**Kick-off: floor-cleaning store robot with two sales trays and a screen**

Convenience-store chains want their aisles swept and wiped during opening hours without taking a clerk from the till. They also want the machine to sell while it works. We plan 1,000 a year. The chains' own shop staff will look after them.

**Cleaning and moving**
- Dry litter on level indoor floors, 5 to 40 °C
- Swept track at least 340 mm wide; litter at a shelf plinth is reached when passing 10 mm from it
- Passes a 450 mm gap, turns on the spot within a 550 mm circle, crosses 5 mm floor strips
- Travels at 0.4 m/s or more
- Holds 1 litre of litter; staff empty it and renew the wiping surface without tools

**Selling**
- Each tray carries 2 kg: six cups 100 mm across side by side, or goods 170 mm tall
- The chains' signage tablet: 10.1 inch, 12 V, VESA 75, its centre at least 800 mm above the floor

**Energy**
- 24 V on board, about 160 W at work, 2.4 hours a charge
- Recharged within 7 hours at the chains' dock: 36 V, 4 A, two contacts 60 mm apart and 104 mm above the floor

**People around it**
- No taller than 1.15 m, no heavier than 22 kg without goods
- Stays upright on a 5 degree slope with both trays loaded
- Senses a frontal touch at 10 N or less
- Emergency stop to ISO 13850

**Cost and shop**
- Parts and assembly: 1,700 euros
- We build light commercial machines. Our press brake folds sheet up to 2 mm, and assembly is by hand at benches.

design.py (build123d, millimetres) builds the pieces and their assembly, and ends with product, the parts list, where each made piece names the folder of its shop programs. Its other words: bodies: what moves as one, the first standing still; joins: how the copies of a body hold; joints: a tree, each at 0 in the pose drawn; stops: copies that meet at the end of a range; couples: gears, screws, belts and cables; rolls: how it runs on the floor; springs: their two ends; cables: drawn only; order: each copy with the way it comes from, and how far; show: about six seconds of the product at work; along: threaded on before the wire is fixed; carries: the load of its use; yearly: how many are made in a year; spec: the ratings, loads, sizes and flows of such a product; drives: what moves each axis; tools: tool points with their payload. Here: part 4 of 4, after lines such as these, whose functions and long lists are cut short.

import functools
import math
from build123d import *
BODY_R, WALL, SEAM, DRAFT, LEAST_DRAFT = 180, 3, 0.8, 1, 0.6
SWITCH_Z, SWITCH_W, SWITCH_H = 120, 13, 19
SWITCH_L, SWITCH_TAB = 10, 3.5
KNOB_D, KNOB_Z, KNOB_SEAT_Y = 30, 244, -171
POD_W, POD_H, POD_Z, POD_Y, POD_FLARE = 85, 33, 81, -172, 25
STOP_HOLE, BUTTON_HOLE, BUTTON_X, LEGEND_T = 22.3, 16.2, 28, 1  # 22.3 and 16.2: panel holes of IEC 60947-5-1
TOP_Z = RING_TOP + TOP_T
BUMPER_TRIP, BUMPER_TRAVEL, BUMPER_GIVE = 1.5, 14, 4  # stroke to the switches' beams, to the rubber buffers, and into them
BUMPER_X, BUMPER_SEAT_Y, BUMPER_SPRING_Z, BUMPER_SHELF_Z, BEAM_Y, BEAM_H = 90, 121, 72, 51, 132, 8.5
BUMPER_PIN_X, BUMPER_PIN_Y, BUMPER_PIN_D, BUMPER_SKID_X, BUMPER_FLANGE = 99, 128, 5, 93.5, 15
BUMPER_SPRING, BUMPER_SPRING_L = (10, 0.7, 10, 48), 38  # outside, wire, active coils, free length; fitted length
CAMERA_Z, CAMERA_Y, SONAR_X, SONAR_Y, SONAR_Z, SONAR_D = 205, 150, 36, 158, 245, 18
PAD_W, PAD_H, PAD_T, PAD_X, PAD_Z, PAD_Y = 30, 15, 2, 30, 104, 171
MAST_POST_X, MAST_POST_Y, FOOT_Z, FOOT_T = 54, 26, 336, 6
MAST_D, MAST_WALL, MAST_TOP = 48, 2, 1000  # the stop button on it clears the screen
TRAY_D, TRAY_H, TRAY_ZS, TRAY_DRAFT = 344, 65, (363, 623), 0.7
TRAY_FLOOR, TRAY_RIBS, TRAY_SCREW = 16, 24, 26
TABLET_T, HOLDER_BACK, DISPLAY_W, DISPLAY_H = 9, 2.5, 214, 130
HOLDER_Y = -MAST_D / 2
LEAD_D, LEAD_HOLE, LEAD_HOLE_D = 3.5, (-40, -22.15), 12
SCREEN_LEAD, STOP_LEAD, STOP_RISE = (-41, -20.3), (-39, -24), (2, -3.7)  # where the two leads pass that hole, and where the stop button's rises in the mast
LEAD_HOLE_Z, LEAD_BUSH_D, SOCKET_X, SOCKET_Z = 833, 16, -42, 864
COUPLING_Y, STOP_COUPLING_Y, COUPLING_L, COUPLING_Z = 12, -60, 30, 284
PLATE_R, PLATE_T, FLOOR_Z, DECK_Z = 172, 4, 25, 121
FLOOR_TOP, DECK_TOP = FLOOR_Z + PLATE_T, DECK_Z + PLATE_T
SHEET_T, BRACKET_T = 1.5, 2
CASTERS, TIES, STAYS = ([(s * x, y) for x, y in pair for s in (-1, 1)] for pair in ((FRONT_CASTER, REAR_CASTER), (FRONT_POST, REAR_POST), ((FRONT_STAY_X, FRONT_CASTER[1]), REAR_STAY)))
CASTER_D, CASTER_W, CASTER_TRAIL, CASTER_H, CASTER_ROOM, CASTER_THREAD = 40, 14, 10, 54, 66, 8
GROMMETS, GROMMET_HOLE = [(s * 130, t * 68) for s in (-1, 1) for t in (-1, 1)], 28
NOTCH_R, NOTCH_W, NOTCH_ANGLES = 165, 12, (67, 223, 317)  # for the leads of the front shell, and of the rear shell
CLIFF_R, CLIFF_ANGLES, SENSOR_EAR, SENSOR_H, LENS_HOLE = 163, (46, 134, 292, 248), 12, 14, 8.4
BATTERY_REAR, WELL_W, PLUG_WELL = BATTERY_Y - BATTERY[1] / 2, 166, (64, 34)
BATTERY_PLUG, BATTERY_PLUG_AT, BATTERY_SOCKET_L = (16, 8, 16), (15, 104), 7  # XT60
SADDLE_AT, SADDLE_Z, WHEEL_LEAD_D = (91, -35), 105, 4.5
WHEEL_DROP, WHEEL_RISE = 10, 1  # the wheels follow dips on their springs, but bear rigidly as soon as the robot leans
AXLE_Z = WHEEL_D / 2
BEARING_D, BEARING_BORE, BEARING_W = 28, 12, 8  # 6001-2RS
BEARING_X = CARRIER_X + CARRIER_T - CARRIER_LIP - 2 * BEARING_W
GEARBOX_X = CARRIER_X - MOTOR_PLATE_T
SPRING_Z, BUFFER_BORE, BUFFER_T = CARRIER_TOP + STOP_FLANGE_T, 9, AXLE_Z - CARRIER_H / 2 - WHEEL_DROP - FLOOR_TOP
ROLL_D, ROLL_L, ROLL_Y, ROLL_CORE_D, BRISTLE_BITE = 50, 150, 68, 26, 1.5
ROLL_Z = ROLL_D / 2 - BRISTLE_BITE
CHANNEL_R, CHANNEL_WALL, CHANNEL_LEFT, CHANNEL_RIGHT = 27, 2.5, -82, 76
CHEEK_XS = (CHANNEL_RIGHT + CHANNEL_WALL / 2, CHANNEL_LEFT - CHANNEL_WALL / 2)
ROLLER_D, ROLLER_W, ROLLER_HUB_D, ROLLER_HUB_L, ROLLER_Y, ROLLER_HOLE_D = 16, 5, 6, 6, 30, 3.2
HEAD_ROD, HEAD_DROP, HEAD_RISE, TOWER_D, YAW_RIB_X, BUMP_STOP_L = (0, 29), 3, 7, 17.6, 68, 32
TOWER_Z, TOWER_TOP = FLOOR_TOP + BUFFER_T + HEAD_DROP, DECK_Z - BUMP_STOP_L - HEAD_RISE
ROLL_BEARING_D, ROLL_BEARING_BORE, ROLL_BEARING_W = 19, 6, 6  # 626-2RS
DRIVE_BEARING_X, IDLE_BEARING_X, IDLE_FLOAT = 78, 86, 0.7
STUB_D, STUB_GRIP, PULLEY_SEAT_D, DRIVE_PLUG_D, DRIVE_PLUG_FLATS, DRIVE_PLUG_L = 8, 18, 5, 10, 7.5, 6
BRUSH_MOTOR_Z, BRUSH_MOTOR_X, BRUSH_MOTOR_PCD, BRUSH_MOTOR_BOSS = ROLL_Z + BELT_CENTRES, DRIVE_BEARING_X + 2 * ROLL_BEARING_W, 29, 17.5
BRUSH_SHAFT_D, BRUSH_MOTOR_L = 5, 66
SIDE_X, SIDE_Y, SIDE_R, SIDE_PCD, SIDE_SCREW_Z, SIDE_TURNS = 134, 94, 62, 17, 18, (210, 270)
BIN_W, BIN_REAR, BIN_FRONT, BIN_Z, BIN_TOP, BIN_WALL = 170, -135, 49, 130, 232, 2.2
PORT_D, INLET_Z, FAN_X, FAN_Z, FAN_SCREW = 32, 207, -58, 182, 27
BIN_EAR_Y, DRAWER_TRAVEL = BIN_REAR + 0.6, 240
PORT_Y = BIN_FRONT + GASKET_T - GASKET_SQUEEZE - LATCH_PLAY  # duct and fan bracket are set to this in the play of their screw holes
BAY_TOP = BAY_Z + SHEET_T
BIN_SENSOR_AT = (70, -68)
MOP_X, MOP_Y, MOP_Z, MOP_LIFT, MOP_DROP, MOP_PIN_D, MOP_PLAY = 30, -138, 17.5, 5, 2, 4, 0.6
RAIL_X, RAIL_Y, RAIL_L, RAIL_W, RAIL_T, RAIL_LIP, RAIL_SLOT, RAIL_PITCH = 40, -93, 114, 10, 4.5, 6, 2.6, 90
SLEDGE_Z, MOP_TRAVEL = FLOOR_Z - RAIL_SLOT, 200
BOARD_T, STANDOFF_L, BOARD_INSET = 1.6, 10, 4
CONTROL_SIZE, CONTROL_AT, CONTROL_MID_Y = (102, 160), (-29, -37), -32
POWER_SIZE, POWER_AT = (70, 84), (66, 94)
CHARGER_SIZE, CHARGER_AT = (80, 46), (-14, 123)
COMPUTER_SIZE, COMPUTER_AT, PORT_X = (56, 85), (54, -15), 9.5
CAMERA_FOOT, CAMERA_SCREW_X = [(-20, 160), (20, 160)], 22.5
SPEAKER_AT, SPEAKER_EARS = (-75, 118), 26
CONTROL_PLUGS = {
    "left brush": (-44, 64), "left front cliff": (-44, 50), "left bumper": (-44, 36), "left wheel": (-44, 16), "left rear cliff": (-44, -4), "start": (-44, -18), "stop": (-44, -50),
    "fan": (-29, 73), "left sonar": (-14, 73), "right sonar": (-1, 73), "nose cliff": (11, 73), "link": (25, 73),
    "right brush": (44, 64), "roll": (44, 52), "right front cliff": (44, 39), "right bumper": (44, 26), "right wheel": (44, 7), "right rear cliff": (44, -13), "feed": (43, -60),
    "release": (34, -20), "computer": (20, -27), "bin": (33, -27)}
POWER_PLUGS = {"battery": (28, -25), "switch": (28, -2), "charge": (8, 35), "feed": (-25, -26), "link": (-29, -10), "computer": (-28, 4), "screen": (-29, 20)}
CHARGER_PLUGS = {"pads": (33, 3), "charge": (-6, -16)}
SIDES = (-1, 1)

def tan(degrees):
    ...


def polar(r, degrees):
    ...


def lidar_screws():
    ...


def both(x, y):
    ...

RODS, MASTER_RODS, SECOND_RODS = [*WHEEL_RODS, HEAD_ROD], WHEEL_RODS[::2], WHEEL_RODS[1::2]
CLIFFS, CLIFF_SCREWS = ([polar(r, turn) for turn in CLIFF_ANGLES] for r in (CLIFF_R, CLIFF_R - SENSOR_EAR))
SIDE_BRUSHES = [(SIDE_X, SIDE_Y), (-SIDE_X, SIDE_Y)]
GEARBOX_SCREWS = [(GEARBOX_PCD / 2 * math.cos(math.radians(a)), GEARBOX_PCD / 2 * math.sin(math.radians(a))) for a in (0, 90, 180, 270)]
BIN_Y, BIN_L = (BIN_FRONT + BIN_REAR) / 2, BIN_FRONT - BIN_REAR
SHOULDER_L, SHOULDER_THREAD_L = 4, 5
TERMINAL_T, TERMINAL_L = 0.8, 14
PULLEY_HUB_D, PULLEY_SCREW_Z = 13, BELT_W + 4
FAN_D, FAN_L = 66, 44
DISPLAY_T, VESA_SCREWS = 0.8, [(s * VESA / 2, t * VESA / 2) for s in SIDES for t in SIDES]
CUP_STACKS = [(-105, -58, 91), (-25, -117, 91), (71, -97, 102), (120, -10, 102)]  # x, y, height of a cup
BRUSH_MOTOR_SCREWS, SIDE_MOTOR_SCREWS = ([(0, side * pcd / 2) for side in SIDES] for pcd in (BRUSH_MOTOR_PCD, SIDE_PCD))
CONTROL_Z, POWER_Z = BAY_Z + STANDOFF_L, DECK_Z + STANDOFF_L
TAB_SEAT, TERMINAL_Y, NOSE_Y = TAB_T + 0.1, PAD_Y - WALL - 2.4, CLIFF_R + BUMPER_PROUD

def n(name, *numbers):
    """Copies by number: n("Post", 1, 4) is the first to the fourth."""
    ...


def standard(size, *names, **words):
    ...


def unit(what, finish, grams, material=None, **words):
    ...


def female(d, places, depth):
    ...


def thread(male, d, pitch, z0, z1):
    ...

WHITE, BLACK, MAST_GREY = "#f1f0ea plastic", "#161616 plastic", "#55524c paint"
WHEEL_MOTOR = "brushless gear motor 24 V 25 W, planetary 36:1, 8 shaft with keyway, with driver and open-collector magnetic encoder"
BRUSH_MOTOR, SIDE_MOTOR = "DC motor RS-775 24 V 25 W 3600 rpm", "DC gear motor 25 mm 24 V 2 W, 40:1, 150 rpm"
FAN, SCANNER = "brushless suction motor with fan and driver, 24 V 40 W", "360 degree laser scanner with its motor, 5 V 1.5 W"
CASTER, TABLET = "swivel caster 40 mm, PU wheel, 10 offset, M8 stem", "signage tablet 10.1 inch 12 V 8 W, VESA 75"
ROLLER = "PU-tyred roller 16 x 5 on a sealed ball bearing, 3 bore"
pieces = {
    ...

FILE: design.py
    # Machine screws and set screws carry a nylon locking patch, as a liquid locker would craze the ABS; the nuts on each pad stud lock each other
    **standard("ISO7380 M3x6", "Ear screw", "Fan screw", "Board screw", "Camera screw"),
    **standard("ISO7380 M3x8", "Side motor screw"),
    **standard("ISO7380 M3x10", "Scanner screw", "Switch screw"),
    **standard("ISO7380 M3x12", "Skirt screw", finish="blackened steel"),
    **standard("ISO7380 M3x14", "Roller screw"),
    **standard("ISO7380 M4x6", "Sheet screw", "Bracket screw", "Brush motor screw", "Duct screw"),
    **standard("ISO7380 M4x8", "Tab screw", "Tray screw", "Rail screw"),
    **standard("ISO7380 M4x10", "Block screw", "Tablet screw"),
    **standard("ISO7380 M5x12", "Post screw", "Wheel screw", "Mast screw"),
    **standard("ISO7380 M5x14", "Foot screw"),
    **standard("ISO7380 M5x30", "Stay screw"),
    **standard("ISO4762 M5x60", "Tie screw"),
    **standard("ISO4762 M3x10", "Motor plate screw"),
    **standard("ISO4762 M4x14", "Clamp screw", finish="blackened steel"),
    **standard("ISO10642 M3x10", "Gearbox screw"),
    **standard("ISO10642 M4x10", "Rod screw"),
    **standard("ISO10642 M5x14", "Top screw", finish="blackened steel"),
    **standard("ISO4026 M3x4", "Brush set screw", "Pulley set screw"),
    **standard("TAPPING 3.5x9.5", "Drive screw"),
    **standard("TAPPING 3.5x13", "Door screw"),
    **standard("TAPPING 2.9x9.5", "Cam screw"),
    **standard("ISO4032 M3", "Pad nut"),
    **standard("ISO10511 M3", "Switch nut", "Roller nut"),
    **standard("ISO7089 M5", "Tie washer"),
    **standard("STUD M3x12", "Pad stud"),
    **standard("STANDOFF M3x10", "Standoff"),
    **standard("INSERT M5x8", "Ring insert"),
    **standard("INSERT M3x6", "Guard insert"),
    **standard("MAGNET 10x4", "Flap magnet"),
    **standard("DIN6799 3.2", "Mop clip"),
    **standard("BEARING 6001", "Wheel bearing outer", "Wheel bearing inner"),
    **standard("BEARING 626", "Roll bearing outer", "Roll bearing inner"),
    "Wheel washer": unit("large washer 5.3 x 15 x 1.2", "zinc steel", 1.5, "steel"),
    "Knob spring washer": unit("wave spring washer 10.5 x 18 x 0.25, 1.7 free, 12 N a mm", "steel", 0.4, "spring steel"),
    "Top grommet": unit("slit grommet for a 12 hole in 5 mm", "black rubber", 1, "rubber"),
    "Cam washer": unit("large washer 3.2 x 12 x 1", "zinc steel", 0.8, "steel"),
    "Bumper screw": unit("shoulder screw 5 x 4, M4", "steel", 3, "steel", threads=thread(True, 4, 0.7, 0, -SHOULDER_THREAD_L)),
    "Guard screw": unit("knurled thumb screw DIN 464 M3 x 8", "stainless steel", 3.5, "stainless steel", threads=thread(True, 3, 0.5, 0, -8)),
    "Axle key": unit("parallel key DIN 6885 2 x 2 x 8", "steel", 0.25, "steel"),
    "Guide bush": unit("plain bush 8 x 12 x 12, ISO 2795, sintered bronze, oiled", "bronze", 5, "sintered bronze"),
    "Deck grommet": unit("open grommet for a 28 hole in 4 mm", "black rubber", 2, "rubber"),
    "Lead bush": unit("split strain-relief bush for a 16 hole and a 3.5 lead", "black rubber", 1.5, "rubber"),
    "Lead saddle": unit("self-adhesive saddle for a 4.5 lead", "white plastic", 0.7, "PA6"),
    "Ring terminal": unit("crimp ring terminal M3, 1 mm2", "tin", 0.6, "copper"),
    "Flag terminal": unit("insulated crimp flag terminal 4.8 x 0.8, 1 mm2", "red plastic", 0.8, "brass"),
    "Battery plug": unit("XT60 plug, 30 A", "yellow plastic", 4),
    "Lead coupling": unit("keyed in-line plug and socket, 2 poles, 3 A, in a self-adhesive holder", BLACK, 5),
    "Stop coupling": unit("keyed in-line plug and socket, 4 poles, 3 A, in a self-adhesive holder", BLACK, 6),
    "Hook tape": unit("self-adhesive hook tape, 136 x 85", "black plastic", 5, "PA6"),
    "Chimney seal": unit("self-adhesive felt tape 5 x 2", "grey felt", 0.3, "felt"),
    "Lid seal": unit("self-adhesive foam tape 3 x 2", "black foam", 0.4, "foam"),
    "Thermal pad": unit("self-adhesive thermal gap pad 30 x 30 x 7, 3 W/mK, 35 Shore OO", "grey rubber", 18, "silicone"),
    "Mast cap": unit("finned tube end plug 48 x 2, yellow, bored 22.3", "#d8b414 plastic", 8, "HDPE"),
    "Caster stem": unit(CASTER, "zinc steel", 35, threads=thread(True, CASTER_THREAD, 1.25, CASTER_H, CASTER_H + 12)),
    "Caster fork": unit(CASTER, "zinc steel", 40),
    "Caster wheel": unit(CASTER, "grey rubber", 20),
    "Head roller": unit(ROLLER, "grey rubber", 2),
    "Roller hub": unit(ROLLER, "steel", 1),
    "Wheel motor": unit(WHEEL_MOTOR, "steel", 450, threads=female(3, GEARBOX_SCREWS, -7)),
    "Wheel motor shaft": unit(WHEEL_MOTOR, "steel", 10),
    "Brush motor": unit(BRUSH_MOTOR, "zinc steel", 335, threads=female(4, BRUSH_MOTOR_SCREWS, -5)),
    "Brush motor shaft": unit(BRUSH_MOTOR, "steel", 4.5),
    "Side motor": unit(SIDE_MOTOR, "zinc steel", 92, threads=female(3, SIDE_MOTOR_SCREWS, -6)),
    "Side motor shaft": unit(SIDE_MOTOR, "steel", 2.5),
    "Fan": unit(FAN, BLACK, 150, threads=female(3, [(0, side * FAN_SCREW) for side in SIDES], -5.5)),
    "Fan impeller": unit(FAN, "aluminium", 35),
    "Brush roll": unit("roller brush 50 x 150, nylon tufts in V rows, plug-in ends", "#a82a20 plastic", 105, "PA6"),
    "Side brush": unit("side brush 124, three nylon tufts, 4 D bore, M3 insert", BLACK, 8, "PA6", threads=[{"male": False, "d": 3, "pitch": 0.5, "from": [-6, 0, SIDE_SCREW_Z], "to": [-1.5, 0, SIDE_SCREW_Z]}]),
    "Roll pulley": unit("GT2 pulley 48 teeth, 5 bore", "aluminium", 15, "aluminium"),
    "Motor pulley": unit("GT2 pulley 16 teeth, flanged, 5 bore, hub with M3", "aluminium", 3.5, "aluminium", threads=[{"male": False, "d": 3, "pitch": 0.5, "from": [-PULLEY_HUB_D / 2, 0, PULLEY_SCREW_Z], "to": [-2, 0, PULLEY_SCREW_Z]}]),
    "Belt": unit("GT2 toothed belt 180 x 6", "black rubber", 2, "rubber"),
    "Filter": unit("pleated filter cartridge 44 x 80", "white plastic", 30, "PP"),
    "Battery": unit("lithium battery pack 24 V 20 Ah, 7 cells in series, 20 A, with a balancing protection board that reads its own thermistor", "#2456a6 plastic", 2500),
    "Computer": unit("single-board computer, six cores, 5 V 10 W, wireless LAN, with heat sink", "#1d5c3a plastic", 110),
    "Depth camera": unit("depth camera 5 V 2 W, USB", BLACK, 70, threads=female(3, both(CAMERA_SCREW_X, 0), 5.5)),
    "Scanner": unit(SCANNER, BLACK, 70, threads=female(3, lidar_screws(), 6.5)),
    "Scanner head": unit(SCANNER, BLACK, 45),
    "Sonar": unit("ultrasonic sensor 18 mm 5 V", BLACK, 10, "ABS"),
    "Cliff sensor": unit("infrared cliff sensor 5 V, slanted beam, open collector", BLACK, 4),
    "Bin sensor": unit("infrared proximity sensor 5 V, open collector", BLACK, 4),
    "Bumper switch": unit("slotted optical sensor 5 V, 5 mm slot, open collector", BLACK, 2),
    "Speaker": unit("speaker 40 mm 4 ohm 3 W", BLACK, 30),
    "Stop button": unit("emergency stop button 22 mm, latching, 2 NC, 24 V 3 A", "#b3201c plastic", 28, threads=thread(True, 22, 1, 0, -13)),
    "Stop button nut": unit("ring nut M22 x 1", BLACK, 3, threads=thread(False, 22, 1, 0, 5)),
    "Push button": unit("push button 16 mm, 24 V 1 A", BLACK, 10, threads=thread(True, 16, 1, 0, -12)),
    "Push button nut": unit("panel nut M16 x 1", "steel", 2, threads=thread(False, 16, 1, 0, 3)),
    "Main switch": unit("rocker switch 19 x 13, 24 V 10 A", WHITE, 5),
    "Tablet": unit(TABLET, "#0c0c0e plastic", 420, threads=female(4, VESA_SCREWS, 7)),
    "Display": unit(TABLET, "#58bdf2 plastic", 90),
    **{f"{name} cup": unit("cup of instant noodles", f"{colour} plastic", 85, prop=True) for name, colour in (("Brown", "#5e1d17"), ("Red", "#a3231f"), ("Cream", "#e6dfc0"), ("Yellow", "#c39a1c"))},
    **{f"{name} bag": unit("bag of potato chips", f"{colour} plastic", 105, prop=True) for name, colour in (("Yellow", "#d2a51c"), ("Blue", "#7ba7d6"))},
}

HANDS = ((1, "right", 1), (2, "left", -1))  # number, name, side of x
X, Y, Z, MINUS_X, MINUS_Y, MINUS_Z = [1, 0, 0], [0, 1, 0], [0, 0, 1], [-1, 0, 0], [0, -1, 0], [0, 0, -1]


def pair(name, k, each=2):
    """The copies that belong to the k-th of several like groups."""
    return n(name, each * (k - 1) + 1, each * k)


bodies = {"frame": ["Floor plate-1"]}
joints, joins, stops, springs, drives, order = [], [], [], [], [], []


def joint(name, kind, on_body, copies, at, axis, **words):
    bodies[name] = copies
    joints.append({"name": name, "type": kind, "on": on_body, "moves": name, "at": list(at), "axis": axis, **words})


def drive(name, case, shaft, rated, peak, rpm):
    drives.append({"joint": name, "by": [case, shaft], "rated": rated, "peak": peak, "speed": 6 * rpm, "brake": False})


def join(how, firsts, seconds):
    """Joins copy to copy, or each of the firsts to a single second."""
    joins.extend([a, seconds[k % len(seconds)], how] for k, a in enumerate(firsts))


for k, hand, side in HANDS:
    carrier, wheel, bushes = f"{hand} carrier", f"{hand} wheel", n("Guide bush", k) + n("Guide bush", k + 2)
    floating, sleeves, buffers = n("Guide bush", k + 4), pair("Stop sleeve", k), n("Buffer", 2 * k + 4, 2 * k + 5)
    joint(carrier, "slide", "frame", n("Wheel carrier", k) + bushes + floating + sleeves + buffers + pair("Wheel bearing outer", k) + n("Bearing sleeve", k) + n("Wheel motor", k) + n("Motor plate", k) + pair("Gearbox screw", k, 4) + pair("Motor plate screw", k, 4), (*MASTER_RODS[k - 1], AXLE_Z), Z, range=[-WHEEL_DROP, WHEEL_RISE], lifted=True)
    joint(wheel, "hinge", carrier, [copy for name in ("Axle", "Wheel motor shaft", "Axle key", "Wheel hub", "Tyre", "Wheel washer", "Wheel screw") for copy in n(name, k)] + pair("Wheel bearing inner", k), (side * (BEARING_X + BEARING_W), 0, AXLE_Z), MINUS_X)
    joint(f"{hand} side brush", "hinge", "frame", n("Side motor shaft", k) + n("Side brush", k) + n("Brush set screw", k), (*SIDE_BRUSHES[k - 1], FLOOR_TOP), [0, 0, side])
    drive(wheel, f"Wheel motor-{k}", f"Wheel motor shaft-{k}", 1.5, 4, 80)
    drive(f"{hand} side brush", f"Side motor-{k}", f"Side motor shaft-{k}", 0.05, 0.2, 150)
    stops += [{"joint": carrier, "at": -WHEEL_DROP, "between": [f"Wheel carrier-{k}", f"Buffer-{2 * k}"]}, {"joint": carrier, "at": WHEEL_RISE, "between": [buffers[0], "Deck-1"]}]
    springs += [{"copy": f"Wheel spring-{j}", "from": [carrier, [*RODS[j - 1], SPRING_Z]], "to": ["frame", [*RODS[j - 1], DECK_Z]]} for j in (2 * k - 1, 2 * k)]
    springs.append({"copy": f"Bumper spring-{k}", "from": ["frame", [-side * BUMPER_X, BUMPER_SEAT_Y, BUMPER_SPRING_Z]], "to": ["bumper", [-side * BUMPER_X, BUMPER_SEAT_Y + BUMPER_SPRING_L, BUMPER_SPRING_Z]]})
    join("press", bushes, n("Wheel carrier", k))
    join("press", pair("Wheel bearing inner", k), n("Axle", k))
    join("rests", floating + sleeves, n("Wheel carrier", k))  # all are captive on the rods
    join("rests", buffers, sleeves)
CASTER_NUMBERS = range(1, len(CASTERS) + 1)
SWIVELS = [f"caster swivel {k}" for k in CASTER_NUMBERS]
for k, ((x, y), swivel) in enumerate(zip(CASTERS, SWIVELS), 1):
    joint(swivel, "hinge", "frame", n("Caster fork", k), (x, y, 46), Z)
    joint(f"caster wheel {k}", "hinge", swivel, n("Caster wheel", k), (x, y + CASTER_TRAIL, CASTER_D / 2), MINUS_X)
joint("brush head", "slide", "frame", ["Brush housing-1", "Brush guard-1", "Brush blade-1", "Brush motor bracket-1", "Brush motor-1", "Belt-1", "Chimney seal-1", "Bump stop-1"] + n("Guide bush", 7, 8) + n("Guard insert", 1, 3)
      + n("Roller hub", 1, 2) + n("Roller screw", 1, 2) + n("Roller nut", 1, 2) + n("Guard screw", 1, 3) + n("Drive screw", 1, 3) + n("Brush motor screw", 1, 2) + n("Roll bearing outer", 1, 3), (*HEAD_ROD, (TOWER_Z + TOWER_TOP) / 2), Z, range=[-HEAD_DROP, HEAD_RISE], holds_by="load", lifted=True)
for k, hand, side in HANDS:
    joint(f"{hand} head roller", "hinge", "brush head", n("Head roller", k), (CHEEK_XS[k - 1] + side * (CHANNEL_WALL + ROLLER_HUB_L) / 2, ROLLER_Y, ROLLER_D / 2), MINUS_X)
joint("brush roll", "hinge", "brush head", ["Brush roll-1", "Drive stub-1", "Idle stub-1", "Roll pulley-1"] + n("Roll bearing inner", 1, 3), (DRIVE_BEARING_X + ROLL_BEARING_W, ROLL_Y, ROLL_Z), MINUS_X)
joint("brush rotor", "hinge", "brush head", ["Brush motor shaft-1", "Motor pulley-1", "Pulley set screw-1"], (BRUSH_MOTOR_X, ROLL_Y, BRUSH_MOTOR_Z), MINUS_X)
joint("fan", "hinge", "frame", ["Fan impeller-1"], (FAN_X, PORT_Y + 30, FAN_Z), Y)
joint("scanner", "hinge", "frame", ["Scanner head-1"], (0, 0, TOP_Z + 6), Z)
joint("mop drawer", "slide", "frame", ["Mop bracket-1", "Mop flap-1"] + n("Flap magnet", 1, 2) + n("Tab screw", 7, 8) + n("Mop pin", 1, 2) + n("Mop clip", 1, 2), (0, RAIL_Y, SLEDGE_Z + BRACKET_T / 2), MINUS_Y,
      range=[0, MOP_TRAVEL], comes_out=True)  # the magnets hold it shut
joint("mop", "hinge", "mop drawer", ["Mop plate-1", "Hook tape-1", "Mop cloth-1"], (MOP_X - 1, MOP_Y, MOP_Z), X, range=[-MOP_DROP, MOP_LIFT], holds_by="load", lifted=True)
joint("bumper", "slide", "frame", ["Bumper-1", "Cliff sensor-5", "Switch screw-5", "Switch nut-5"] + n("Bumper buffer", 1, 2), (BUMPER_PIN_X, BUMPER_PIN_Y, FLOOR_Z - 1.5), MINUS_Y, range=[0, BUMPER_TRAVEL])
joint("drawer", "slide", "frame", ["Bin-1", "Bin lid-1", "Lid seal-1", "Filter-1", "Port gasket-3", "Bin door-1", "Knob spring washer-1"] + n("Door screw", 1, 4), (0, BIN_Y, BIN_Z), MINUS_Y, range=[0, DRAWER_TRAVEL], after={"knob": 90}, comes_out=True)
joint("knob", "hinge", "drawer", ["Knob-1", "Latch cam-1", "Cam washer-1", "Cam screw-1"], (0, KNOB_SEAT_Y + 1, KNOB_Z), Y, range=[0, 90], holds_by=["Knob spring washer-1", "Latch cam-1"])
drive("brush roll", "Brush motor-1", "Brush motor shaft-1", 0.15, 0.6, 1200)
drive("fan", "Fan-1", "Fan impeller-1", 0.018, 0.03, 15000)
drive("scanner", "Scanner-1", "Scanner head-1", 0.002, 0.005, 600)
stops += [{"joint": "bumper", "at": 0, "between": ["Bumper-1", "Bumper screw-1"]}, {"joint": "bumper", "at": BUMPER_TRAVEL, "between": ["Bumper buffer-1", "Caster bridge-1"]}]
stops += [{"joint": "brush head", "at": -HEAD_DROP, "between": ["Brush housing-1", "Buffer-5"]}, {"joint": "brush head", "at": HEAD_RISE, "between": ["Bump stop-1", "Deck-1"]}]
stops += [{"joint": "knob", "at": at, "between": ["Latch cam-1", "Bin door-1"]} for at in (0, 90)]
stops += [{"joint": "mop", "at": -MOP_DROP, "between": ["Mop plate-1", "Mop bracket-1"]}, {"joint": "mop", "at": MOP_LIFT, "between": ["Mop plate-1", "Floor plate-1"]}]
stops.append({"joint": "mop drawer", "at": 0, "between": ["Flap magnet-1", "Floor plate-1"]})

join("overmould", n("Tyre", 1, 2), n("Wheel hub", 1, 2))
join("rests", n("Buffer", 1, 5), ["Floor plate-1"])
join("rests", ["Bump stop-1"], ["Brush housing-1"])
join("press", n("Guide bush", 7, 8), ["Brush housing-1"])
join("press", n("Guard insert", 1, 3), ["Brush housing-1"])  # knurled and melted in
join("press", n("Roll bearing inner", 1, 2) + ["Roll pulley-1"], ["Drive stub-1"])  # the pulley on a knurl
join("press", ["Roll bearing inner-3"], ["Idle stub-1"])
join("glue", ["Brush blade-1"], ["Brush guard-1"])
join("glue", n("Bumper buffer", 1, 2), ["Bumper-1"])
join("glue", n("Flap magnet", 1, 2), ["Mop flap-1"])
join("press", n("Flag terminal", 1, 2), ["Main switch-1"])  # pushed on
join("press", ["Battery plug-1"], ["Battery-1"])  # pushed in
join("glue", ["Lead coupling-1", "Stop coupling-1"], ["Top plate-1"])  # self-adhesive
join("press", ["Lid seal-1"], ["Bin-1"])  # the squeezed foam holds by friction, and lets go to a thumb
join("glue", ["Lid seal-1", "Chimney seal-1"], ["Bin lid-1", "Brush housing-1"])  # self-adhesive
join("glue", n("Lead saddle", 1, 2) + ["Thermal pad-1"], ["Deck-1"])  # self-adhesive
join("snap", ["Filter-1"], ["Bin-1"])
join("press", n("Standoff", 1, 10) + ["Standoff-21"], ["Bin bay-1"])
join("press", n("Standoff", 11, 18), ["Deck-1"])
join("press", n("Standoff", 19, 20), n("Bumper bracket", 1, 2))
join("glue", n("Sonar", 1, 2), ["Front shell-1"])  # bedded in silicone, which also damps the shell
join("press", n("Pad stud", 1, 2), n("Charging pad", 1, 2))  # self-clinching, like the standoffs
join("press", n("Ring insert", 1, 2), ["Top ring-1"])  # knurled and melted in
join("press", ["Mast cap-1", "Lead bush-1"], ["Mast-1"])  # the cap grips by fins and the bush by a barb
join("glue", n("Port gasket", 1, 3), ["Duct-1", "Fan bracket-1", "Bin-1"])  # self-adhesive
join("glue", ["Battery pad-1"], ["Battery strap-1"])  # self-adhesive
join("glue", ["Hook tape-1"], ["Mop plate-1"])  # self-adhesive
join("glue", ["Mop cloth-1"], ["Hook tape-1"])  # it only clings to the hooks, and is peeled off for washing
join("weld", ["Mast-1"], ["Mast foot-1"])  # TIG fillet, in a jig
join("clamp", n("Clamp half", 1, 4), ["Mast-1"])
CUP_NAMES = ("Brown cup", "Red cup", "Cream cup", "Yellow cup")
join("rests", [f"{name}-1" for name in CUP_NAMES], ["Tray-1"])
join("rests", [f"{name}-2" for name in CUP_NAMES], [f"{name}-1" for name in CUP_NAMES])
join("rests", ["Yellow bag-1", "Blue bag-1"], ["Tray-2"])


def put(copies, way=None, travel=30):
    copies = [copies] if isinstance(copies, str) else copies
    return {"put": copies, **({"from": way, "travel": travel} if way else {})}


def group(name, *steps):
    order.append({"group": name, "steps": list(steps)})
    return "@" + name


modules = []
for k, hand, side in HANDS:
    out, inward = [side, 0, 0], [-side, 0, 0]
    # The bearings are pressed onto the bare axle; the motor slips in last, and slips out again
    axle = group(f"{hand} axle", put(n("Axle", k)), *[put(n("Wheel bearing outer", j) + n("Wheel bearing inner", j), out, 50) for j in (2 * k - 1, 2 * k)])
    motor = group(f"{hand} motor", put(n("Wheel motor", k) + n("Wheel motor shaft", k)), put(n("Axle key", k), MINUS_Z, 10), put(n("Motor plate", k), out), put(pair("Gearbox screw", k, 4), out))
    wheel = group(f"{hand} tread", put(n("Wheel hub", k)), {"put": n("Tyre", k), "in_place": "poured"})  # injected round the hub
    modules.append(group(
        f"{hand} module", put(n("Wheel carrier", k)), put(n("Guide bush", k), MINUS_Z, 20), put(n("Guide bush", k + 2) + n("Guide bush", k + 4), Z, 20),
        put(axle, inward, 60), put(n("Bearing sleeve", k), inward), put(motor, inward), put(pair("Motor plate screw", k, 4), inward, 15),
        put(wheel, out, 40), put(n("Wheel washer", k), out), put(n("Wheel screw", k), out)))
spindle = group("spindle", put("Drive stub-1"), *[put(n("Roll bearing outer", k) + n("Roll bearing inner", k), X) for k in (1, 2)])
brush_motor = group("brush drive", put("Brush motor bracket-1"), put(["Brush motor-1", "Brush motor shaft-1"], MINUS_X), put(n("Brush motor screw", 1, 2), X), put("Motor pulley-1", X), put("Pulley set screw-1", Z, 10))
head = group(
    "head", put("Brush housing-1"), put("Guide bush-7", MINUS_Z, 20), put("Guide bush-8", Z, 20), put(n("Guard insert", 1, 3), MINUS_Z, 10),
    put(spindle, X), put(brush_motor, X, 80), put(n("Drive screw", 1, 3), X), put("Roll pulley-1", X),
    {"put": ["Belt-1"], "in_place": "threaded"})  # on the bench it is hooked over the lowered motor's pulley, and slid sideways onto the roll's
roll = group("roll", put("Brush roll-1"), put("Idle stub-1", MINUS_X), put(["Roll bearing outer-3", "Roll bearing inner-3"], MINUS_X))
guard = group("guard", put("Brush guard-1"), put("Brush blade-1", MINUS_Z), *[step for k, _, side in HANDS for step in (
    put(n("Roller hub", k) + n("Head roller", k), [side, 0, 0], 10), put(n("Roller screw", k), [side, 0, 0], 20), put(n("Roller nut", k), [-side, 0, 0], 10))])
caster_sets = [
    group(name, put(copy), *[step for k in numbers for step in (
        put(n("Lower post", k + 4), Z), put(n("Stay screw", k), MINUS_Z, 40), put(n("Caster stem", k) + n("Caster fork", k) + n("Caster wheel", k), MINUS_Z))])
    for name, copy, numbers in (("front casters", "Caster bridge-1", (1, 2)), ("left caster", "Caster arm-1", (3,)), ("right caster", "Caster arm-2", (4,)))]
strap = group("strap", put("Battery strap-1"), put("Battery pad-1", MINUS_Z))
seats = [group(f"bumper seat {k}", put(n("Bumper bracket", k)), put(n("Standoff", 18 + k), MINUS_Y, 15), put(n("Bumper switch", k), Y), put(pair("Switch screw", k), Z, 15), put(pair("Switch nut", k), MINUS_Z, 15)) for k in (1, 2)]
bumper = group("bumper band", put("Bumper-1"), put(n("Bumper buffer", 1, 2), MINUS_Y), put("Cliff sensor-5", Z, 20), put("Switch screw-5", Z, 15), put("Switch nut-5", MINUS_Z, 15))
deck = group(
    "deck", put("Deck-1"), put(n("Standoff", 11, 18), MINUS_Z), put(n("Deck grommet", 1, 4), Z, 10), put(n("Lead saddle", 1, 2), MINUS_Z), put(n("Upper post", 1, 4), Z), put(n("Post screw", 9, 12), MINUS_Z),
    *[put(seat, MINUS_Z) for seat in seats], put(n("Bracket screw", 1, 4), MINUS_Z))
bay = group("bay", put("Bin bay-1"), put(n("Standoff", 1, 10) + ["Standoff-21"], MINUS_Z), put(["Control board-1", "Computer-1", "Bin sensor-1"], Z), put(n("Board screw", 1, 10) + ["Ear screw-7"], Z))
mop = group("mop pad", put("Mop plate-1"), put("Hook tape-1", MINUS_Z), put("Mop cloth-1", MINUS_Z))
flap = group("flap", put("Mop flap-1"), put(n("Flap magnet", 1, 2), Y, 10))
mop_drawer = group(
    "mop with flap", put("Mop bracket-1"), put(flap, MINUS_Y), put(n("Tab screw", 7, 8), Z),
    put(mop, MINUS_Z), *[put(n("Mop pin", k), [side, 0, 0], 10) for k, _, side in HANDS], put(n("Mop clip", 1, 2), Y, 10))
switch = group("switch", put("Main switch-1"), put(n("Flag terminal", 1, 2), X, 10))
lid = group("lid", put("Bin lid-1"), {"put": ["Lid seal-1"], "in_place": "wound"})
rear = group(
    "rear cover", put("Rear shell-1"), put("Legend plate-1", MINUS_Y), put(["Stop button-1"] + n("Push button", 1, 2), MINUS_Y, 50),
    put(["Stop button nut-1"] + n("Push button nut", 1, 2), Y, 40),
    put("Bin door-1", MINUS_Y, 60), put("Knob-1", MINUS_Y), put("Knob spring washer-1", Y), put("Latch cam-1", Y), put("Cam washer-1", Y), put("Cam screw-1", Y),
    put("Bin-1", Y, 200), put(n("Door screw", 1, 4), Y), *[{"put": [copy], "path": [[0, -10, 0], [0, 0, 140]]} for copy in ("Port gasket-3", "Filter-1")], put(lid, Z, 80))
pads = [group(f"pad {k}", put(n("Charging pad", k)), put(n("Pad stud", k), Y, 15)) for k in (1, 2)]
front = group("front cover", put("Front shell-1"), put(n("Sonar", 1, 2), Y), *[put(each, Y) for each in pads],
              put(n("Pad nut", 1, 2), MINUS_Y), put(n("Ring terminal", 1, 2), MINUS_Y), put(n("Pad nut", 3, 4), MINUS_Y))
mast = group("mast", put("Mast foot-1"), put("Mast-1", Z))
top = group(
    "top", put("Top ring-1"), put(n("Ring insert", 1, 2), Z), put("Top plate-1", Z), put("Top grommet-1", Z, 10), put(["Lead coupling-1", "Stop coupling-1"], MINUS_Z), put(n("Top screw", 5, 6), Z), put(["Scanner-1", "Scanner head-1"], Z), put(n("Scanner screw", 1, 3), MINUS_Z),
    put(n("Mast post", 1, 4), Z), put(n("Post screw", 13, 16), MINUS_Z))
screen_group = group("screen", put("Screen holder-1"), put(["Tablet-1", "Display-1"], MINUS_Y))
upper_stop = group("upper stop", put("Mast cap-1"), put("Stop button-2", Z, 50), put("Stop button nut-2", MINUS_Z, 40))
order += [
    put("Floor plate-1"), put(n("Skirt block", 1, 2), Z), put(n("Block screw", 1, 4), MINUS_Z),
    put(n("Cliff sensor", 1, 4), Z), put(n("Ear screw", 1, 4), Z),
    *[put(n("Side motor", k) + n("Side motor shaft", k), Z) for k in (1, 2)], put(n("Side motor screw", 1, 4), MINUS_Z),
    put(n("Mop rail", 1, 2), MINUS_Z), put(n("Rail screw", 1, 4), MINUS_Z),
    put(n("Buffer", 1, 5), Z), put(head, Z, 100), *[put(module, Z, 130) for module in modules], put(n("Guide rod", 1, 5), Z, 100), put(n("Rod screw", 1, 5), MINUS_Z),
    put(n("Stop sleeve", 1, 4) + ["Bump stop-1"], Z, 50), put(n("Buffer", 6, 9), Z, 10), put(n("Wheel spring", 1, 4), Z, 50),
    put(n("Post foot", 1, 4), Z), *[put(each, Z, 130) for each in caster_sets], put(n("Lower post", 1, 4), Z), put(n("Tie washer", 1, 4), MINUS_Z, 10), put(n("Tie screw", 1, 4), MINUS_Z, 70),
    put(deck, Z, 140), put(n("Post screw", 1, 8) + n("Rod screw", 6, 10), Z),
    {"put": [roll], "path": [[-DRIVE_PLUG_L - 0.3, 0, 0], [0, 0, -60]]}, put(guard, MINUS_Z), put(n("Guard screw", 1, 3), MINUS_Z),
    put(n("Side brush", 1, 2), MINUS_Z), *[put(n("Brush set screw", k), [*polar(-1, turn), 0], 10) for k, turn in enumerate(SIDE_TURNS, 1)],
    put(n("Bumper spring", 1, 2), Y), put(bumper, Y, 80), put(n("Bumper screw", 1, 2), MINUS_Z),
    put("Battery-1", Z, 110), put("Battery plug-1", MINUS_Y, 15), put(strap, Z), put(n("Bracket screw", 9, 10), Z), {"put": ["Chimney seal-1"], "in_place": "wound"},
    put("Camera bracket-1", Z), put(n("Bracket screw", 7, 8), Z), put("Depth camera-1", Y), put(n("Camera screw", 1, 2), MINUS_Y),
    put("Thermal pad-1", Z), put(["Duct-1", "Fan bracket-1", "Speaker-1", "Power board-1", "Charger board-1"], Z), put(n("Bracket screw", 5, 6) + n("Duct screw", 1, 2) + n("Ear screw", 5, 6) + n("Board screw", 11, 18), Z),
    put(["Fan-1", "Fan impeller-1"], Z, 100), put(n("Fan screw", 1, 2), MINUS_Y), put(n("Port gasket", 1, 2), MINUS_Y), put(bay, Z, 130), put(n("Sheet screw", 1, 4), Z),
    put("Right skirt-1", X, 60), put("Left skirt-1", MINUS_X, 60), put(n("Tab screw", 5, 6), MINUS_Z), put("Skirt screw-1", MINUS_X), put("Skirt screw-2", X), put(mop_drawer, MINUS_Y, MOP_TRAVEL + 10),
    put(rear, MINUS_Y, 240), {"put": [switch], "path": [[0, 16, 0], [-30, 0, 0]]},
    put(front, Y, 200), put(n("Tab screw", 1, 4), Z), put(top, Z, 30), put(n("Top screw", 1, 4), Z), put("Lead guard-1", Z), put(mast, Z), put(n("Foot screw", 1, 4), Z)]
for k in (1, 2):
    order += [put(f"Clamp half-{2 * k - 1}", X), put(f"Clamp half-{2 * k}", MINUS_X), put(f"Clamp screw-{2 * k - 1}", X), put(f"Clamp screw-{2 * k}", MINUS_X),
              put(n("Tray", k), Z, MAST_TOP - TRAY_ZS[k - 1] + 10), put(pair("Tray screw", k, 4), Z)]
order += [
    put("Lead bush-1", MINUS_X), put("Nut bar-1", Z, 125), put("Screen bracket-1", Y, 60), put(n("Mast screw", 1, 2), Y), put(upper_stop, Z, 50), put(screen_group, MINUS_Y), put(n("Tablet screw", 1, 4), Y),
    *[{"put": [f"{name}-{level}"], "path": [[0, 0, lift], [x, y, 0]]} for level, lift in ((1, TRAY_H), (2, 5)) for name, (x, y, _) in zip(CUP_NAMES, CUP_STACKS)],
    {"put": ["Yellow bag-1", "Blue bag-1"], "path": [[0, 0, TRAY_H - 10], [0, -TRAY_D / 2, 0]]}]


def cable(d, *corners_of_way, on_body="frame", finish="black rubber"):
    """A lead along straight runs, with each corner rounded to four diameters. Its first end lies on the body named."""
    points = [Vector(*corner) for corner in corners_of_way]
    ways = [(b - a).normalized() for a, b in zip(points, points[1:])]
    through = [(points[0], ways[0])]
    for corner, before, after in zip(points[1:], ways, ways[1:]):
        reach = 4 * d * tan(before.get_angle(after) / 2)
        through += [(corner - before * reach, before), (corner + after * reach, after)]
    through.append((points[-1], ways[-1]))
    return {"d": d, "finish": finish, "through": [["frame" if k else on_body, [round(v, 2) for v in at], [round(v, 3) for v in way]] for k, (at, way) in enumerate(through)]}


def into(board_at, board_z, at, lane_z):
    """Along a lane, then down into the plug that stands at this place of a board."""
    x, y = board_at[0] + at[0], board_at[1] + at[1]
    return (x, y, lane_z), (x, y, board_z + BOARD_T + PLUG_H)


def control(name, lane_z):
    return into(CONTROL_AT, CONTROL_Z, CONTROL_PLUGS[name], lane_z)


def power(name, lane_z):
    return into(POWER_AT, POWER_Z, POWER_PLUGS[name], lane_z)


def charger(name, lane_z):
    return into(CHARGER_AT, POWER_Z, CHARGER_PLUGS[name], lane_z)


def riser(side, end, slot, z0, z1, r=6.5):
    """Up through a deck grommet, in which the leads lie side by side at the angle slot, r from its middle; end is 1 at the front and -1 at the rear."""
    x, y = side * (GROMMETS[-1][0] + r * math.cos(math.radians(slot))), end * (GROMMETS[-1][1] + r * math.sin(math.radians(slot)))
    return (x, y, z0), (x, y, z1)


def notch(k, out, aside, z0, z1):
    """Up through the k-th notch in the deck's rim, so far outward of its middle and aside from it."""
    at = Vector(NOTCH_R + out, aside).rotate(Axis.Z, NOTCH_ANGLES[k])
    return (at.X, at.Y, z0), (at.X, at.Y, z1)

def port(column, end, row):
    """Straight into one of the computer's sockets."""
    x, y, z = COMPUTER_AT[0] + column * PORT_X, COMPUTER_AT[1] + end * COMPUTER_SIZE[1] / 2, CONTROL_Z + BOARD_T + 4 + 6 * row
    return (x, y + end * 36, z), (x, y, z)


PLUG_H, LOOM_Z, BARREL_Y, FLAG_X = 6, 274, TERMINAL_Y - 2, SWITCH_L + 4.5 - BODY_R
# Charger board. The dock gives 36 V, 4 A at the two pads.
#   A charge switch, then a converter that holds 4 A until the pack reaches 29 V, and then that voltage; a second switch keeps the pads dead off the dock.
#   A thermistor beside the converter turns its current down above 110 degrees C.
#   The electronics take 1 A of it, so 3 A put back a run's 16 Ah in under 6 h. In air of 40 degrees C the thermistor may leave 2.3 A, which take 7 h.
#   The controller reads the pads' voltage and the current, and opens the switch when the current has fallen or the pack's voltage is too high. The pack's protection board is only the last resort.
# Power board. No two of its plugs are alike.
#   Battery, 24 V, 20 A: XT60. Drives and electronics take 134 and 27 W at work, so 80% of its 480 Wh last 2.4 h.
#   Drives' feed, 24 V, 13 A peak (5.6 A at work): 15 A fuse, XT30 and 1.5 mm2 to the control board.
#   Electronics, 24 V, 2 A: main switch, behind a 7.5 A fuse that the charger shares. From it 5 V, 5 A for computer, camera, scanner and speaker (3.3 A), and 12 V, 1 A for the tablet, which talks to the computer by wireless LAN.
#   The link to the control board carries this 24 V and the charger's three signals.
# Control board, which makes 5 V, 0.5 A for its sensors and 3.3 V for itself:
#   Stop: two 16 A relays in series feed all motors. Each has one contact of both stop buttons in series, an output and an input of the controller, so only the start button brings them back.
#     The upper button's lead joins the rear one's at the plug they share.
#     The second closes first, through 47 ohm across the first. Dropped, it lays 3.3 ohm across the drives, which brakes the wheels through their drivers' diodes and takes what they generate when staff push.
#   each wheel motor: its own driver, 3 A peak; six cores carry supply, speed, direction and the encoder's two tracks. It has no holding brake.
#   brush roll, 4 A peak, and each side brush, 0.5 A peak: a low-side MOSFET with shunt and freewheel diode; two cores.
#   suction motor: its own driver, 2 A; four cores carry supply, speed and tacho.
#   five cliff sensors, the bin sensor, two bumper switches, two sonars, start and release buttons: an input each, with a lead of its own. Open collectors are pulled up to 3.3 V.
# Computer: depth camera, scanner, speaker, and a serial lead to the control board.
# The shells' leads rise through open notches and are plugged from above. Loops in the leads of screen, scanner and upper stop button let the top be lifted far enough to unplug them.
cables = [
    cable(6, (BATTERY_PLUG_AT[0], BATTERY_REAR - BATTERY_PLUG[2], BATTERY_PLUG_AT[1]), (BATTERY_PLUG_AT[0], -149, BATTERY_PLUG_AT[1]), (55, -149, BATTERY_PLUG_AT[1]), *riser(1, -1, 240, 94, 180, r=6), *power("battery", 180), finish="red rubber"),
    *[cable(2.5, (FLAG_X, 13, SWITCH_Z + side * SWITCH_TAB), (FLAG_X, 27 - 3 * side, SWITCH_Z + side * SWITCH_TAB), (FLAG_X, 27 - 3 * side, 166 + 2 * side), (-135, 88, 166 + 2 * side), (-88, 105, 166 + 2 * side), (60, 105, 166 + 2 * side),
            *power("switch", 166 + 2 * side), finish="red rubber") for side in SIDES],
    cable(4, (-4.5, POD_Y + 32, POD_Z + 5), (-4.5, POD_Y + 32, 108), (-80, -115, 108), *notch(1, 0, -2.5, 102, LOOM_Z), (-118, -84, LOOM_Z), *control("stop", LOOM_Z)),
    cable(2.5, (PAD_X + TERMINAL_L, BARREL_Y, PAD_Z), *notch(0, 0, -2, PAD_Z, 160), *charger("pads", 160)),
    cable(2.5, (TERMINAL_L - PAD_X, BARREL_Y, PAD_Z), (0, BARREL_Y, PAD_Z), (25, 152, PAD_Z), *notch(0, -2, 2, PAD_Z, 156), *charger("pads", 156), finish="red rubber"),
    cable(5, *charger("charge", 178)[::-1], *power("charge", 178)),
    cable(5, *power("feed", 210)[::-1], (100, 62, 210), (100, 62, LOOM_Z - 4), (100, -97, LOOM_Z - 4), *control("feed", LOOM_Z + 2), finish="red rubber"),
    cable(3.5, *power("link", LOOM_Z + 8)[::-1], *control("link", LOOM_Z + 8)),
    cable(3.5, *power("computer", CONTROL_Z + BOARD_T + 4)[::-1], *port(-1, 1, 0)),
    cable(LEAD_D, *power("screen", COUPLING_Z + 4)[::-1], (-20, 135, COUPLING_Z + 4), (-85, 110, COUPLING_Z + 4), (SCREEN_LEAD[0], 70, COUPLING_Z), (SCREEN_LEAD[0], COUPLING_Y + COUPLING_L / 2, COUPLING_Z)),
    cable(LEAD_D, (SCREEN_LEAD[0], COUPLING_Y - COUPLING_L / 2, COUPLING_Z), (*SCREEN_LEAD, COUPLING_Z), (*SCREEN_LEAD, FOOT_Z + FOOT_T / 2), (0, 0, FOOT_Z + FOOT_T / 2), (0, 0, LEAD_HOLE_Z),
          (SOCKET_X, 0, LEAD_HOLE_Z), (SOCKET_X, 0, SOCKET_Z), (SOCKET_X, HOLDER_Y - HOLDER_BACK, SOCKET_Z)),
    cable(LEAD_D, (*STOP_RISE, MAST_TOP + WALL - 33), (*STOP_RISE, FOOT_Z + FOOT_T / 2), (*STOP_LEAD, FOOT_Z + FOOT_T / 2), (*STOP_LEAD, COUPLING_Z), (STOP_LEAD[0], STOP_COUPLING_Y + COUPLING_L / 2, COUPLING_Z)),
    cable(LEAD_D, (STOP_LEAD[0], STOP_COUPLING_Y - COUPLING_L / 2, COUPLING_Z), (STOP_LEAD[0], -125, COUPLING_Z), (CONTROL_AT[0] + CONTROL_PLUGS["stop"][0], -125, COUPLING_Z),
          *into(CONTROL_AT, CONTROL_Z, (CONTROL_PLUGS["stop"][0], CONTROL_PLUGS["stop"][1] - 4.5), COUPLING_Z)),
    cable(3.5, (BRUSH_MOTOR_X - BRUSH_MOTOR_L + 8, ROLL_Y - 21, BRUSH_MOTOR_Z), (BRUSH_MOTOR_X - BRUSH_MOTOR_L + 8, 25, BRUSH_MOTOR_Z + 4), (60, 25, 108), (80, 48, 112), *riser(1, 1, 200, 106, LOOM_Z + 5), *control("roll", LOOM_Z + 5), on_body="brush head"),
    cable(2.5, (0, NOSE_Y - 6, FLOOR_TOP + 8), (0, 150, FLOOR_TOP + 8), (0, 150, 92), (0, 112, 100), (-100, 80, 108), *riser(-1, 1, 200, 108, LOOM_Z + 2), (-60, 70, LOOM_Z + 2), *control("nose cliff", LOOM_Z + 2), on_body="bumper"),
    cable(3.5, (FAN_X, PORT_Y + BRACKET_T + FAN_L, FAN_Z), (FAN_X, 115, FAN_Z), (FAN_X, 115, LOOM_Z - 3), *control("fan", LOOM_Z - 3)),
    cable(3, *control("computer", LOOM_Z - 4)[::-1], (15, -88, LOOM_Z - 4), *port(-1, -1, 1)),
    cable(2.5, (*BIN_SENSOR_AT, BAY_TOP + SENSOR_H), (*BIN_SENSOR_AT, LOOM_Z), *control("bin", LOOM_Z)),
    cable(4, (0, CAMERA_Y, CAMERA_Z - 2), (0, 125, CAMERA_Z - 2), (55, 100, 240), *port(1, 1, 1)),
    cable(3, (0, 0, TOP_Z), (0, 0, LOOM_Z + 12), (-20, 60, LOOM_Z + 19), (10, 105, LOOM_Z + 19), (48, 100, LOOM_Z + 10), *port(-1, 1, 1)),
    *[cable(1.5, (SPEAKER_AT[0] + 20, SPEAKER_AT[1], DECK_TOP + z), (-40 - z / 2, SPEAKER_AT[1], DECK_TOP + z), (-40 - z / 2, SPEAKER_AT[1], 215 + z), (70, 105, 225 + z), *port(1, 1, 0), finish=f"{colour} rubber")
      for z, colour in ((12, "black"), (16, "red"))]]
for k, hand, side in HANDS:
    encoder, switch_at, front_cliff, rear_cliff = (side * (GEARBOX_X - 79), 0), (side * (BUMPER_X + 4.4), BEAM_Y), CLIFFS[k - 1], CLIFFS[k + 1]
    cables += [
        cable(WHEEL_LEAD_D, (*encoder, AXLE_Z + 16), (*encoder, SADDLE_Z), (side * SADDLE_AT[0], 0, SADDLE_Z), (side * SADDLE_AT[0], -68, SADDLE_Z), *riser(side, -1, 140, SADDLE_Z - 4, LOOM_Z + 4),
              *control(f"{hand} wheel", LOOM_Z + 4), on_body=f"{hand} carrier"),
        cable(3, (*SIDE_BRUSHES[k - 1], FLOOR_TOP + 52), (*SIDE_BRUSHES[k - 1], 92), *riser(side, 1, 20, 108, LOOM_Z), *control(f"{hand} brush", LOOM_Z)),
        cable(2.5, (*switch_at, BUMPER_SHELF_Z + BEAM_H + 2.5), (side * (BUMPER_X + 9), BEAM_Y, BUMPER_SPRING_Z - 3), (side * 108, 122, 78), (side * 124, 98, 100), *riser(side, 1, 140, 106, LOOM_Z + 19), *control(f"{hand} bumper", LOOM_Z + 19)),
        cable(2.5, (side * SONAR_X, SONAR_Y, SONAR_Z), (side * SONAR_X, SONAR_Y - 20, SONAR_Z), (side * 30, 100, LOOM_Z - 7), *control(f"{hand} sonar", LOOM_Z - 7)),
        cable(2.5, (side * BUTTON_X, POD_Y + 24, POD_Z + 1.4), (side * BUTTON_X, POD_Y + 24, 94), (side * 84, -112, 94), *notch(3 - k, 2, 2.5, 94, LOOM_Z + 14), (side * 122, -84, LOOM_Z + 14), *control(("release", "start")[k - 1], LOOM_Z + 14)),
        cable(2.5, (*front_cliff, FLOOR_TOP + SENSOR_H), (*front_cliff, 74), (side * 127, 100, 90), *riser(side, 1, 0, 100, LOOM_Z + 14, r=0), *control(f"{hand} front cliff", LOOM_Z + 14)),
        cable(2.5, (*rear_cliff, FLOOR_TOP + SENSOR_H), (*rear_cliff, 82), (side * 86, -100, 82), *riser(side, -1, 40, 84, LOOM_Z + 9), *control(f"{hand} rear cliff", LOOM_Z + 9))]


product = {
    "name": "Floor-cleaning store robot with sales trays and a screen",
    "yearly": 1000,
    "pieces": pieces, "bodies": bodies, "joins": joins, "joints": joints, "stops": stops, "springs": springs, "drives": drives, "cables": cables, "order": order,
    "couples": [{"follows": "brush rotor", "drive": "brush roll", "between": ["Motor pulley-1", "Roll pulley-1"], "belt": "Belt-1"}],
    "rolls": {"along": Y, "wheels": [[f"{hand} wheel", f"Tyre-{k}"] for k, hand, _ in HANDS] + [[f"caster wheel {k}", f"Caster wheel-{k}"] for k in CASTER_NUMBERS]
              + [[f"{hand} head roller", f"Head roller-{k}"] for k, hand, _ in HANDS]},
    "tools": [{"on": f"Tray-{k}", "at": [0, -90, z + TRAY_FLOOR + WALL], "payload_kg": 2} for k, z in enumerate(TRAY_ZS, 1)],
    "carries": [{"on": [f"Tray-{k}"], "newtons": 20} for k in (1, 2)],
    "show": [
        {"move": {"roll": 45, **dict.fromkeys(SWIVELS, 180)}, "seconds": 0.4},
        {"move": {"roll": 400, "brush roll": 2160, "right side brush": 1080, "left side brush": 1080, "fan": 3600, "scanner": 1440}, "seconds": 2.5, "steady": True},
        {"move": {"bumper": BUMPER_TRAVEL}, "seconds": 0.3},
        {"move": {"bumper": 0, "roll": 355, **dict.fromkeys(SWIVELS, 0)}, "seconds": 0.4},
        {"move": {"roll": 100, "scanner": 2160}, "seconds": 1},
        {"move": {"knob": 90}, "seconds": 0.5},
        {"move": {"drawer": DRAWER_TRAVEL / 2, "mop drawer": MOP_TRAVEL / 2}, "seconds": 1},
        {"move": {"drawer": 0, "mop drawer": 0}, "seconds": 0.8},
        {"move": {"knob": 0}, "seconds": 0.4}],
    "spec": {"size": [None, None, MAST_TOP + WALL + 15], "grams": 19000, "volts": 24, "watts": 160, "run_hours": 2.4},
}
